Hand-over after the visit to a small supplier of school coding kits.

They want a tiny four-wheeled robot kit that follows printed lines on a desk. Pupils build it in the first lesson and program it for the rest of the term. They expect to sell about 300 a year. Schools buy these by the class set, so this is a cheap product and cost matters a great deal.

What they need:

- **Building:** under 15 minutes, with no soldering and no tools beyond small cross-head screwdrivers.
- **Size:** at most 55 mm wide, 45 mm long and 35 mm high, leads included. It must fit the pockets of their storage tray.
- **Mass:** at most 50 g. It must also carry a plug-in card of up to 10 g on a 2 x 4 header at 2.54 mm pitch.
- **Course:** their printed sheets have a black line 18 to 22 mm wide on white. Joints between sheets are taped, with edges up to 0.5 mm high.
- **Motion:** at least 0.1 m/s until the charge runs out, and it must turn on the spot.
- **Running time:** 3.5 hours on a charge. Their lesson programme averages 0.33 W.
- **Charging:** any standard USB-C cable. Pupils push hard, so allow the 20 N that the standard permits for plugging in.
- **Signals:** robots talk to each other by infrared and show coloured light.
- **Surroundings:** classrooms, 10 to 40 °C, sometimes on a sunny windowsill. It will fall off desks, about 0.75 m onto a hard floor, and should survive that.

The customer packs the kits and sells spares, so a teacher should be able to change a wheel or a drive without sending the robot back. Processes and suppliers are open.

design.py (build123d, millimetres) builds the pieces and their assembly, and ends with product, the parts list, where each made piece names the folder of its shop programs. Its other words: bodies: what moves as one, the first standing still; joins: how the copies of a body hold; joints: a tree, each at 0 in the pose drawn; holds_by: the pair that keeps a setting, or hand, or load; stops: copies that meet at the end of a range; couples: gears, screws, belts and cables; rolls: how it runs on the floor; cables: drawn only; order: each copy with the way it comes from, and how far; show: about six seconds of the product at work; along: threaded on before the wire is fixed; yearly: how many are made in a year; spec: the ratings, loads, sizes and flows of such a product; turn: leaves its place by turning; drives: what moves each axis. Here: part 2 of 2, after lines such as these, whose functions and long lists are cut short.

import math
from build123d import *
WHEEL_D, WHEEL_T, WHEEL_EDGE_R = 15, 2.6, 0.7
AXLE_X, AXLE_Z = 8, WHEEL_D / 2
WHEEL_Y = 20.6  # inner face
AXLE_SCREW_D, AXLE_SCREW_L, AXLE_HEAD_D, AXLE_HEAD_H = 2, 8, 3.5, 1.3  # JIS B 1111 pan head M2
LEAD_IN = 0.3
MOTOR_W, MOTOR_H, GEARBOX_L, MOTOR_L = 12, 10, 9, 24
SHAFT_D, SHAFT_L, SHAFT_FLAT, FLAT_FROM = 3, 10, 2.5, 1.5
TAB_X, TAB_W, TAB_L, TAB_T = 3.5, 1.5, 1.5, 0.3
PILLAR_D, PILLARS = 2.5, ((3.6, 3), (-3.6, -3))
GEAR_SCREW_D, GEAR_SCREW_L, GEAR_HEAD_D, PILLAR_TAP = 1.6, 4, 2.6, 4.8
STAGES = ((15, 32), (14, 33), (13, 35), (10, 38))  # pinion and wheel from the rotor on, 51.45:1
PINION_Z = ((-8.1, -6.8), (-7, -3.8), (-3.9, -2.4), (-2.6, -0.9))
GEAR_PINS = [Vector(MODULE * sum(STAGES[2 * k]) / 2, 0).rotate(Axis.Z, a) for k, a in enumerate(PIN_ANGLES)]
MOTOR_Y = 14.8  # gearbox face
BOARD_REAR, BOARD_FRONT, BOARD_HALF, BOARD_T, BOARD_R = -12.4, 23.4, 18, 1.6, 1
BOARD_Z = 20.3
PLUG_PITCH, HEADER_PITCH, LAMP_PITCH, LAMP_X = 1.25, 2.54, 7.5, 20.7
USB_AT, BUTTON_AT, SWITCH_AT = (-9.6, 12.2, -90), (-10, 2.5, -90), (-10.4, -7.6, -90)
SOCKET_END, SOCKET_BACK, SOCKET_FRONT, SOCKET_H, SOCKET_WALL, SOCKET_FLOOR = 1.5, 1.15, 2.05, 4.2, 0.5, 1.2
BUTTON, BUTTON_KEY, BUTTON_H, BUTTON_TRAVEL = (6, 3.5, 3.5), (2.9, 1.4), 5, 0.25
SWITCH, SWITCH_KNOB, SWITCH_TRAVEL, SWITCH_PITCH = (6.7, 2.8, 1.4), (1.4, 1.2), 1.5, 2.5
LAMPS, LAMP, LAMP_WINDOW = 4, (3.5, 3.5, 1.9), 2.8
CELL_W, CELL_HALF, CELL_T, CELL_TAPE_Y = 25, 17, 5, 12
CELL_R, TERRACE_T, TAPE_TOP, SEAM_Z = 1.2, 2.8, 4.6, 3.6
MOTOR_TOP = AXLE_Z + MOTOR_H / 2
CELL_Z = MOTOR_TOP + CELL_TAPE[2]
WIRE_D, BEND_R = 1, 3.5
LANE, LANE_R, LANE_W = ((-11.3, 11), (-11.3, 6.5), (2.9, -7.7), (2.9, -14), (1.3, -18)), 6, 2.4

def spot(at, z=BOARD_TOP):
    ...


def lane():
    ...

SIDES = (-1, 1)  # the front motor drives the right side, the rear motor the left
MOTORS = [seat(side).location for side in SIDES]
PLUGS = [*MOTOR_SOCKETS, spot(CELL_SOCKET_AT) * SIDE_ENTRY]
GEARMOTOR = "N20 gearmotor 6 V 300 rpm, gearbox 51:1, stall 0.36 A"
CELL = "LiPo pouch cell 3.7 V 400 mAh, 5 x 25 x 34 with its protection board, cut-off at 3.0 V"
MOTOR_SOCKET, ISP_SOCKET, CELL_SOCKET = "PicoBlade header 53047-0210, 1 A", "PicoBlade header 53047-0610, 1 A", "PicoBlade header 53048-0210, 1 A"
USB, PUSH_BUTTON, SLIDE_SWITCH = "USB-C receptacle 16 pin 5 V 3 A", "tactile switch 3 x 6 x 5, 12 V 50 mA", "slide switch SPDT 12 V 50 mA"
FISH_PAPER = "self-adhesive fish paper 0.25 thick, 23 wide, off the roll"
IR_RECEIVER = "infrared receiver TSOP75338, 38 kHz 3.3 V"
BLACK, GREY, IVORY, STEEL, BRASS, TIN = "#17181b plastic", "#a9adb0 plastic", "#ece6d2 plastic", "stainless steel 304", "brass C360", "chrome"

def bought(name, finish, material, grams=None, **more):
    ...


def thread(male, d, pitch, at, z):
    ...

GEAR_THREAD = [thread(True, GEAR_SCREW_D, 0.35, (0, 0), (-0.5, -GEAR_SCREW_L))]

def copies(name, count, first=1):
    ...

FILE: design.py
def motor_parts(n):
    single = ("Gearbox frame", "Output bush", "Output shaft", "Third gear", "Second gear", "First gear", "Motor pinion", "Armature", "Winding", "Motor can", "End cap", "Gearbox screw")
    return [f"{name}-{n}" for name in single] + [copy for name in ("Magnet", "Brush", "Rotor bush") for copy in copies(name, 2, 2 * n - 1)]


def point(place, *local):
    return [round(v, 3) for v in (place * Pos(*local)).position]


def hinge(name, at):
    return {"name": name, "type": "hinge", "on": "frame", "moves": name, "at": at, "axis": [0, 1, 0]}


def lead(colour, way):
    """One wire through its points; at each it runs along the circle through that point and its neighbours."""
    points = [Vector(p) for p in way]
    chords = [b - a for a, b in zip(points, points[1:])]
    heads = [chords[0], *[a / a.length ** 2 + b / b.length ** 2 for a, b in zip(chords, chords[1:])], chords[-1]]
    return {"d": WIRE_D, "finish": colour, "through": [["frame", list(p), [round(v, 3) for v in head.normalized()]] for p, head in zip(way, heads)]}


def from_plug(plug, pole, heading, turn):
    """From the crimp the wire bends through that turn, toward that heading in the plug's own plane."""
    crimp = PLUGS[plug] * Pos(pole * PLUG_PITCH / 2, 0, SOCKET_H) * Rot(0, 0, heading)
    angles = [math.radians(turn * k / 3) for k in range(4)]
    return [point(crimp, 0, 0, 0), *[point(crimp, BEND_R * (1 - math.cos(a)), 0, LEAD_IN + BEND_R * math.sin(a)) for a in angles]]


def in_lane(side):
    """A cell lead's way from the window back to the taped end: side -1 is the forward one, +1 the rear one."""
    way, steps = lane(), 10
    points = [way @ (k / steps) + (way % (k / steps)).rotate(Axis.Z, -90) * side * (LANE_W / 4) for k in range(steps, -1, -1)]
    return [(round(p.X, 2), round(p.Y, 2), ON_CELL) for p in points]


def tab(motor, pole):
    return point(MOTORS[motor], pole * TAB_X, 0, -MOTOR_L - TAB_L)


DRIVEN, IDLERS = ("right front", "left rear"), ("right rear", "left front")
TRAIN = (("rotor", "Motor pinion", (0, 0)), ("first gear", "First gear", GEAR_PINS[0]), ("second gear", "Second gear", (0, 0)), ("third gear", "Third gear", GEAR_PINS[1]))
RED_WIRE, BLACK_WIRE = "#c4161c plastic", "#15161a plastic"
ON_CELL = CELL_Z + CELL_T + WIRE_D / 2
BOARD_UNITS = [  # the soldered leads of each part, and the rest of it
    (copies("Motor socket pin", 2), ["Motor socket-1"]),
    (copies("Motor socket pin", 2, 3), ["Motor socket-2"]),
    (copies("Programming pin", 6), ["Programming socket-1"]),
    (copies("Cell socket pin", 2), ["Cell socket-1"]),
    (["USB shell-1", "USB contacts-1"], ["USB insert-1"]),
    (copies("Button lead", 2), ["Button body-1", "Button cover-1", "Button key-1"]),
    (["Switch cover-1", *copies("Switch lead", 3)], ["Switch body-1", "Switch slider-1"]),
    (["Infrared emitter-1"], []),
    (copies("Receiver lead", 4), ["Infrared receiver-1"]),
    (copies("Lamp", LAMPS), []),
    (["Card header-1"], []),
]
# A motor goes in shaft first and slanted, with its tabs and leads above the far wall; then its tail is swung down until it clicks
MOTOR_SLANT, SWING_Y = 25, 34
SLANT_Y, SLANT_Z = [round(MOTOR_L * f(math.radians(MOTOR_SLANT)), 2) for f in (math.cos, math.sin)]

product = {
    "name": "Tiny four-wheeled robot kit",
    "yearly": 300,
    "pieces": {
        "Chassis": {"folder": "chassis", "material": "PETG", "finish": "#1a1e26 plastic"},
        "Driven wheel": {"folder": "driven_wheel", "material": "PETG", "finish": "white plastic"},
        "Idler wheel": {"folder": "idler_wheel", "material": "PETG", "finish": "white plastic"},
        "Board": {"folder": "board", "material": "FR4", "finish": "white plastic"},  # the white is its solder mask
        "Gearbox frame": bought(GEARMOTOR, BRASS, BRASS, 2.5, threads=[thread(False, GEAR_SCREW_D, 0.35, at, (0, -PILLAR_TAP)) for at in PILLARS]),
        "Output bush": bought(GEARMOTOR, "sintered bronze", "sintered bronze", 0.04),
        "Output shaft": bought(GEARMOTOR, STEEL, STEEL, 0.83),
        "Third gear": bought(GEARMOTOR, STEEL, "steel C45", 0.18),
        "Second gear": bought(GEARMOTOR, BRASS, BRASS, 0.18),
        "First gear": bought(GEARMOTOR, BRASS, BRASS, 0.2),
        "Motor pinion": bought(GEARMOTOR, BRASS, BRASS, 0.04),
        "Armature": bought(GEARMOTOR, "blackened steel", "steel DC01", 1.25),
        "Winding": bought(GEARMOTOR, "copper", "copper", 0.75),
        "Motor can": bought(GEARMOTOR, "zinc steel", "steel DC01", 2.2),
        "End cap": bought(GEARMOTOR, BLACK, "PA6", 0.18),
        "Magnet": bought(GEARMOTOR, "blackened steel", "ferrite", 0.4),
        "Brush": bought(GEARMOTOR, TIN, "phosphor bronze", 0.02),
        "Rotor bush": bought(GEARMOTOR, "sintered bronze", "sintered bronze", 0.03),
        "Gearbox screw": bought(GEARMOTOR, "zinc steel", "cold-heading steel C10C", 0.06, threads=GEAR_THREAD),
        "Motor screw": bought("countersunk screw M1.6x4, cross recess, out of the gearbox", "zinc steel", "cold-heading steel C10C", 0.06, threads=GEAR_THREAD),
        "Axle screw": bought("pan head screw M2x8 JIS B 1111, cross recess", STEEL, STEEL, 0.26, threads=[thread(True, AXLE_SCREW_D, -0.4, (0, 0), (0, -AXLE_SCREW_L))]),
        "Cell": bought(CELL, "aluminium 6061-T6", "aluminium laminate", 8.2),
        "Cell protection": bought(CELL, "#d9a21b plastic", "polyimide tape", 0.6),
        "Cell tape": bought("double-sided stretch-release strip 0.4 thick, 10 wide, with a bare pull end", "white plastic", "foam", 0.04),
        "Lower shield": bought(FISH_PAPER, GREY, "fish paper", 0.08),
        "Upper shield": bought(FISH_PAPER, GREY, "fish paper", 0.16),
        "Motor socket": bought(MOTOR_SOCKET, IVORY, "PA6", 0.04),
        "Motor socket pin": bought(MOTOR_SOCKET, TIN, "phosphor bronze"),
        "Programming socket": bought(ISP_SOCKET, IVORY, "PA6", 0.08),
        "Programming pin": bought(ISP_SOCKET, TIN, "phosphor bronze"),
        "Cell socket": bought(CELL_SOCKET, IVORY, "PA6", 0.05),
        "Cell socket pin": bought(CELL_SOCKET, TIN, "phosphor bronze"),
        "Plug": bought("PicoBlade plug 51021-0200 on its lead, 1 A", "#f4f2ec plastic", "PA6", 0.05),
        "USB shell": bought(USB, STEEL, STEEL, 0.42),
        "USB insert": bought(USB, BLACK, "PA6-GF30", 0.15),
        "USB contacts": bought(USB, TIN, "phosphor bronze"),
        "Button body": bought(PUSH_BUTTON, BLACK, "PA6-GF30", 0.1),
        "Button cover": bought(PUSH_BUTTON, STEEL, STEEL, 0.02),
        "Button key": bought(PUSH_BUTTON, BLACK, "PA6-GF30", 0.02),
        "Button lead": bought(PUSH_BUTTON, TIN, "phosphor bronze"),
        "Switch body": bought(SLIDE_SWITCH, BLACK, "PA6-GF30", 0.03),
        "Switch cover": bought(SLIDE_SWITCH, STEEL, STEEL, 0.04),
        "Switch slider": bought(SLIDE_SWITCH, BLACK, "PA6-GF30", 0.01),
        "Switch lead": bought(SLIDE_SWITCH, TIN, "phosphor bronze"),
        "Infrared emitter": bought("infrared LED 3 mm 940 nm 1.3 V 20 mA", "#10266e plastic", "epoxy", 0.1),
        "Infrared receiver": bought(IR_RECEIVER, BLACK, "epoxy", 0.08),
        "Receiver lead": bought(IR_RECEIVER, TIN, "copper"),
        "Line sensor": bought("reflectance sensor OPB733TR, LED 890 nm 20 mA and phototransistor", BLACK, "epoxy", 0.12),
        "Thermistor": bought("NTC thermistor 10 kohm, size 0603", BLACK, "ceramic", 0.005),
        "Lamp": bought("RGB LED with its own driver, 3.5 x 3.5, 5 mA a colour", "white plastic", "epoxy", 0.04),
        "Card header": bought("pin header 2 x 4, 2.54 pitch, 3 A", BLACK, "PA6-GF30", 0.45),
    },
    "bodies": {
        "frame": ["Chassis-1"],
        **{wheel: [f"Driven wheel-{n}", f"Output shaft-{n}"] for n, wheel in enumerate(DRIVEN, 1)},
        **{wheel: [f"Idler wheel-{n}"] for n, wheel in enumerate(IDLERS, 1)},
        **{f"{wheel} {gear}": [f"{piece}-{n}"] + [f"Armature-{n}", f"Winding-{n}"] * (gear == "rotor") for n, wheel in enumerate(DRIVEN, 1) for gear, piece, _ in TRAIN},
        "power switch": ["Switch slider-1"],
        "button": ["Button key-1"],
    },
    "joins": [
        *[[f"Motor can-{n}", "Chassis-1", "snap"] for n in (1, 2)],
        *[[f"Driven wheel-{n}", f"Output shaft-{n}", "press"] for n in (1, 2)],
        *[["Cell tape-1", copy, "glue"] for copy in ("Cell-1", *copies("Motor can", 2))],  # tape and shields stick by their own adhesive
        *[[shield, "Cell-1", "glue"] for shield in (*copies("Lower shield", 2), "Upper shield-1")],
        ["Board-1", "Chassis-1", "snap"],
        *[[copy, "Board-1", "solder"] for leads, _ in BOARD_UNITS for copy in leads],
        *[[copy, "Board-1", "solder"] for copy in (*copies("Line sensor", 3), "Thermistor-1")],
        *[[plug, socket, "press"] for plug, socket in zip(copies("Plug", 3), ("Motor socket-1", "Motor socket-2", "Cell socket-1"))],  # a friction lock that a hand undoes
    ],
    "joints": [
        *[hinge(wheel, [-side * AXLE_X, side * (WHEEL_Y + WHEEL_T / 2), AXLE_Z]) for side, wheel in zip(SIDES, DRIVEN)],
        *[hinge(wheel, [side * AXLE_X, side * (WHEEL_Y + WHEEL_T / 2), AXLE_Z]) for side, wheel in zip(SIDES, IDLERS)],
        *[hinge(f"{wheel} {gear}", point(place, *tuple(at)[:2], z[1])) for place, wheel in zip(MOTORS, DRIVEN) for (gear, _, at), z in zip(TRAIN, PINION_Z)],
        {"name": "power switch", "type": "slide", "on": "frame", "moves": "power switch", "at": point(spot(SWITCH_AT), 0, 0, 1), "axis": [0, -1, 0], "range": [0, SWITCH_TRAVEL], "holds_by": ["Switch slider-1", "Switch body-1"]},
        {"name": "button", "type": "slide", "on": "frame", "moves": "button", "at": point(spot(BUTTON_AT), 0, 0, BUTTON[2]), "axis": [0, 0, -1], "range": [0, BUTTON_TRAVEL], "holds_by": ["Button key-1", "Button body-1"]},
    ],
    "stops": [
        *[{"joint": "power switch", "at": at, "between": ["Switch slider-1", "Switch body-1"]} for at in (0, SWITCH_TRAVEL)],
        {"joint": "button", "at": 0, "between": ["Button key-1", "Button cover-1"]},
        {"joint": "button", "at": BUTTON_TRAVEL, "between": ["Button key-1", "Button body-1"]},
    ],
    "couples": [
        {"follows": f"{wheel} {TRAIN[k][0]}", "drive": wheel if k == 3 else f"{wheel} {TRAIN[k + 1][0]}", "ratio": -STAGES[k][1] / STAGES[k][0],
         "between": [f"{TRAIN[k][1]}-{n}", f"Output shaft-{n}" if k == 3 else f"{TRAIN[k + 1][1]}-{n}"]}
        for n, wheel in enumerate(DRIVEN, 1) for k in (3, 2, 1, 0)
    ],
    # On the cell's 3.7 V each wheel runs free at 185 rpm (0.145 m/s) and stalls at 30 mN m and 0.22 A; a quarter of that is rated.
    "drives": [{"joint": wheel, "by": [f"Motor can-{n}", f"Armature-{n}"], "rated": 0.0075, "peak": 0.03, "speed": 1110} for n, wheel in enumerate(DRIVEN, 1)],
    "rolls": {"along": [1, 0, 0], "wheels": [[wheel, copy] for wheel, copy in zip(DRIVEN + IDLERS, copies("Driven wheel", 2) + copies("Idler wheel", 2))]},
    # Rails
    #   VCHG, 5 V, 0.3 A: USB-C through the diode D3, or the header's CHG pin directly, to the charger U3.
    #   The thermistor is on U3's temperature input, which stops the charge before the pouch passes 45 degrees C.
    #   VBAT, 3.7 V, 0.75 A at most: the cell, by its pair under the upper shield and through the right window to BT1 and the resettable fuse F1.
    #   VSYS, 3.7 V: VBAT through Q1, which the slide switch works; it feeds both bridges, the lamps and U2, so the switch cuts the drives.
    #   +3V3, 0.3 A: the step-down U2, for the controller U1, the sensors and the infrared parts.
    # Loads
    #   Front motor, 0.22 A stalled: bridge U4 (1.8 A), socket J3 (1 A), its pair through the left window.
    #   Rear motor: bridge U5, socket J2, its pair through the right window.
    #   Line sensors on ADC0 to ADC2; Q3 on PB0 pulses their emitters, 20 mA each for a quarter of the time, so that daylight is subtracted.
    #   Receiver on INT0, emitter on OC2B, lamps on PD4, button on PD7: tracks on the board.
    "cables": [
        lead(RED_WIRE, [*from_plug(0, -1, 118, 90), (7.4, 21.5, 27.7), (3.6, 22.8, 23), (1.2, 22.1, 19), (0.6, 19.3, 16.3), (0.9, 17.9, 12.9), (1.6, 16.2, 10), (3.6, 12.8, 8.2), tab(0, -1)]),
        lead(BLACK_WIRE, [*from_plug(0, 1, 118, 90), (9.4, 21.2, 28), (5.2, 21.8, 22.6), (2.7, 21.5, 19), (1.8, 19.3, 16.4), (2.2, 17.9, 13.1), (4.6, 16.3, 10.9), (8.8, 14.8, 10.7), (11.2, 13, 9.5), tab(0, 1)]),
        lead(RED_WIRE, [*from_plug(1, -1, 114, 90), (2.7, -22.2, 27.9), (3.4, -23.6, 22.8), (3, -22.7, 18.4), (2.1, -19.5, 16), (0.8, -17.9, 13.5), (-1.2, -16.8, 10.8), (-3.4, -13.4, 8.3), tab(1, -1)]),
        lead(BLACK_WIRE, [*from_plug(1, 1, 112, 90), (1.2, -21.6, 28), (2.1, -22.9, 22.8), (1.9, -22.4, 18.2), (0.8, -19.4, 15.9), (-1.2, -17.9, 13.4), (-4.2, -16.5, 11.1), (-8.8, -14.8, 10.7), (-11.2, -13, 9.5), tab(1, 1)]),
        lead(RED_WIRE, [*from_plug(2, 1, -25, 30), (-7.9, -21.2, 22.6), (-5.5, -22.5, 21.1), (-2, -21.2, 19.1), *in_lane(1), (-11.6, 14, 18.2), (-10.6, 16, CELL_Z + TAPE_TOP)]),
        lead(BLACK_WIRE, [*from_plug(2, -1, -35, 30), (-8.8, -21.9, 22), (-6.2, -23.9, 20.5), (-2.6, -23.4, 18.6), (0.2, -20.7, 18.6), *in_lane(-1), (-10.1, 14, 18.2), (-8.6, 16, CELL_Z + TAPE_TOP)]),
    ],
    "order": [
        {"put": ["Chassis-1"]},
        *[step for n, side in enumerate(SIDES, 1) for step in (
            {"put": motor_parts(n), "turn": {"at": [0, side * SWING_Y, MOTOR_TOP], "axis": [-side, 0, 0], "angle": MOTOR_SLANT}, "path": [[0, -side * SLANT_Y, SLANT_Z], [0, 0, 10]]},
            {"put": [f"Motor screw-{n}"], "from": [0, side, 0], "travel": 12},
        )],
        {"group": "cell", "steps": [
            {"put": ["Cell-1", "Cell protection-1"]},
            {"put": copies("Lower shield", 2), "from": [0, 0, -1], "travel": 5},
            {"put": ["Cell tape-1"], "from": [0, 0, -1], "travel": 5},
            {"put": ["Upper shield-1"], "from": [0, 0, 1], "travel": 5},
        ]},
        {"put": ["@cell"], "from": [0, 0, 1], "travel": 15},
        {"group": "board", "steps": [
            {"put": ["Board-1"]},
            {"put": [*copies("Line sensor", 3), "Thermistor-1"], "from": [0, 0, -1], "travel": 8},
            *[{"put": leads + rest, "from": [0, 0, 1], "travel": 10} for leads, rest in BOARD_UNITS],
        ]},
        {"put": ["@board"], "turn": {"at": [0, -BOARD_HALF, BOARD_Z + BOARD_T / 2], "axis": [1, 0, 0], "angle": 10}, "path": [[0, 1.5, 0.3], [0, 0, 15]]},
        {"put": copies("Plug", 2), "from": [0, 0, 1], "travel": 8},
        *[{"put": [f"Driven wheel-{n}"], "from": [0, side, 0], "travel": 12} for n, side in enumerate(SIDES, 1)],
        *[step for n, side in enumerate(SIDES, 1) for step in (
            {"put": [f"Idler wheel-{n}"], "from": [0, side, 0], "travel": 8},
            {"put": [f"Axle screw-{n}"], "from": [0, side, 0], "travel": 12},
        )],
        {"put": ["Plug-3"], "from": [0, -1, 0], "travel": 8},
    ],
    "show": [
        {"move": {"power switch": SWITCH_TRAVEL}, "seconds": 0.5},
        {"light": True, "seconds": 0.3},
        {"move": {"button": BUTTON_TRAVEL}, "seconds": 0.3},
        {"move": {"button": 0}, "seconds": 0.3},
        {"move": {"roll": 70}, "seconds": 1.5},
        {"move": {"roll": -30}, "seconds": 2},
        {"move": {"roll": 0}, "seconds": 1},
    ],
    "spec": {
        "size": [39, 2 * (MOTOR_Y + SHAFT_L), None],  # over the shafts, which stand proud of the 46.4 over the wheels
        "grams": 45,
        "volts": 3.7, "watts": 0.33, "run_hours": 3.5,
        "loads": [{"on": "USB shell-1", "newtons": 20, "way": [1, 0, 0]}],  # the most that USB Type-C allows for pushing the plug in
    },
}
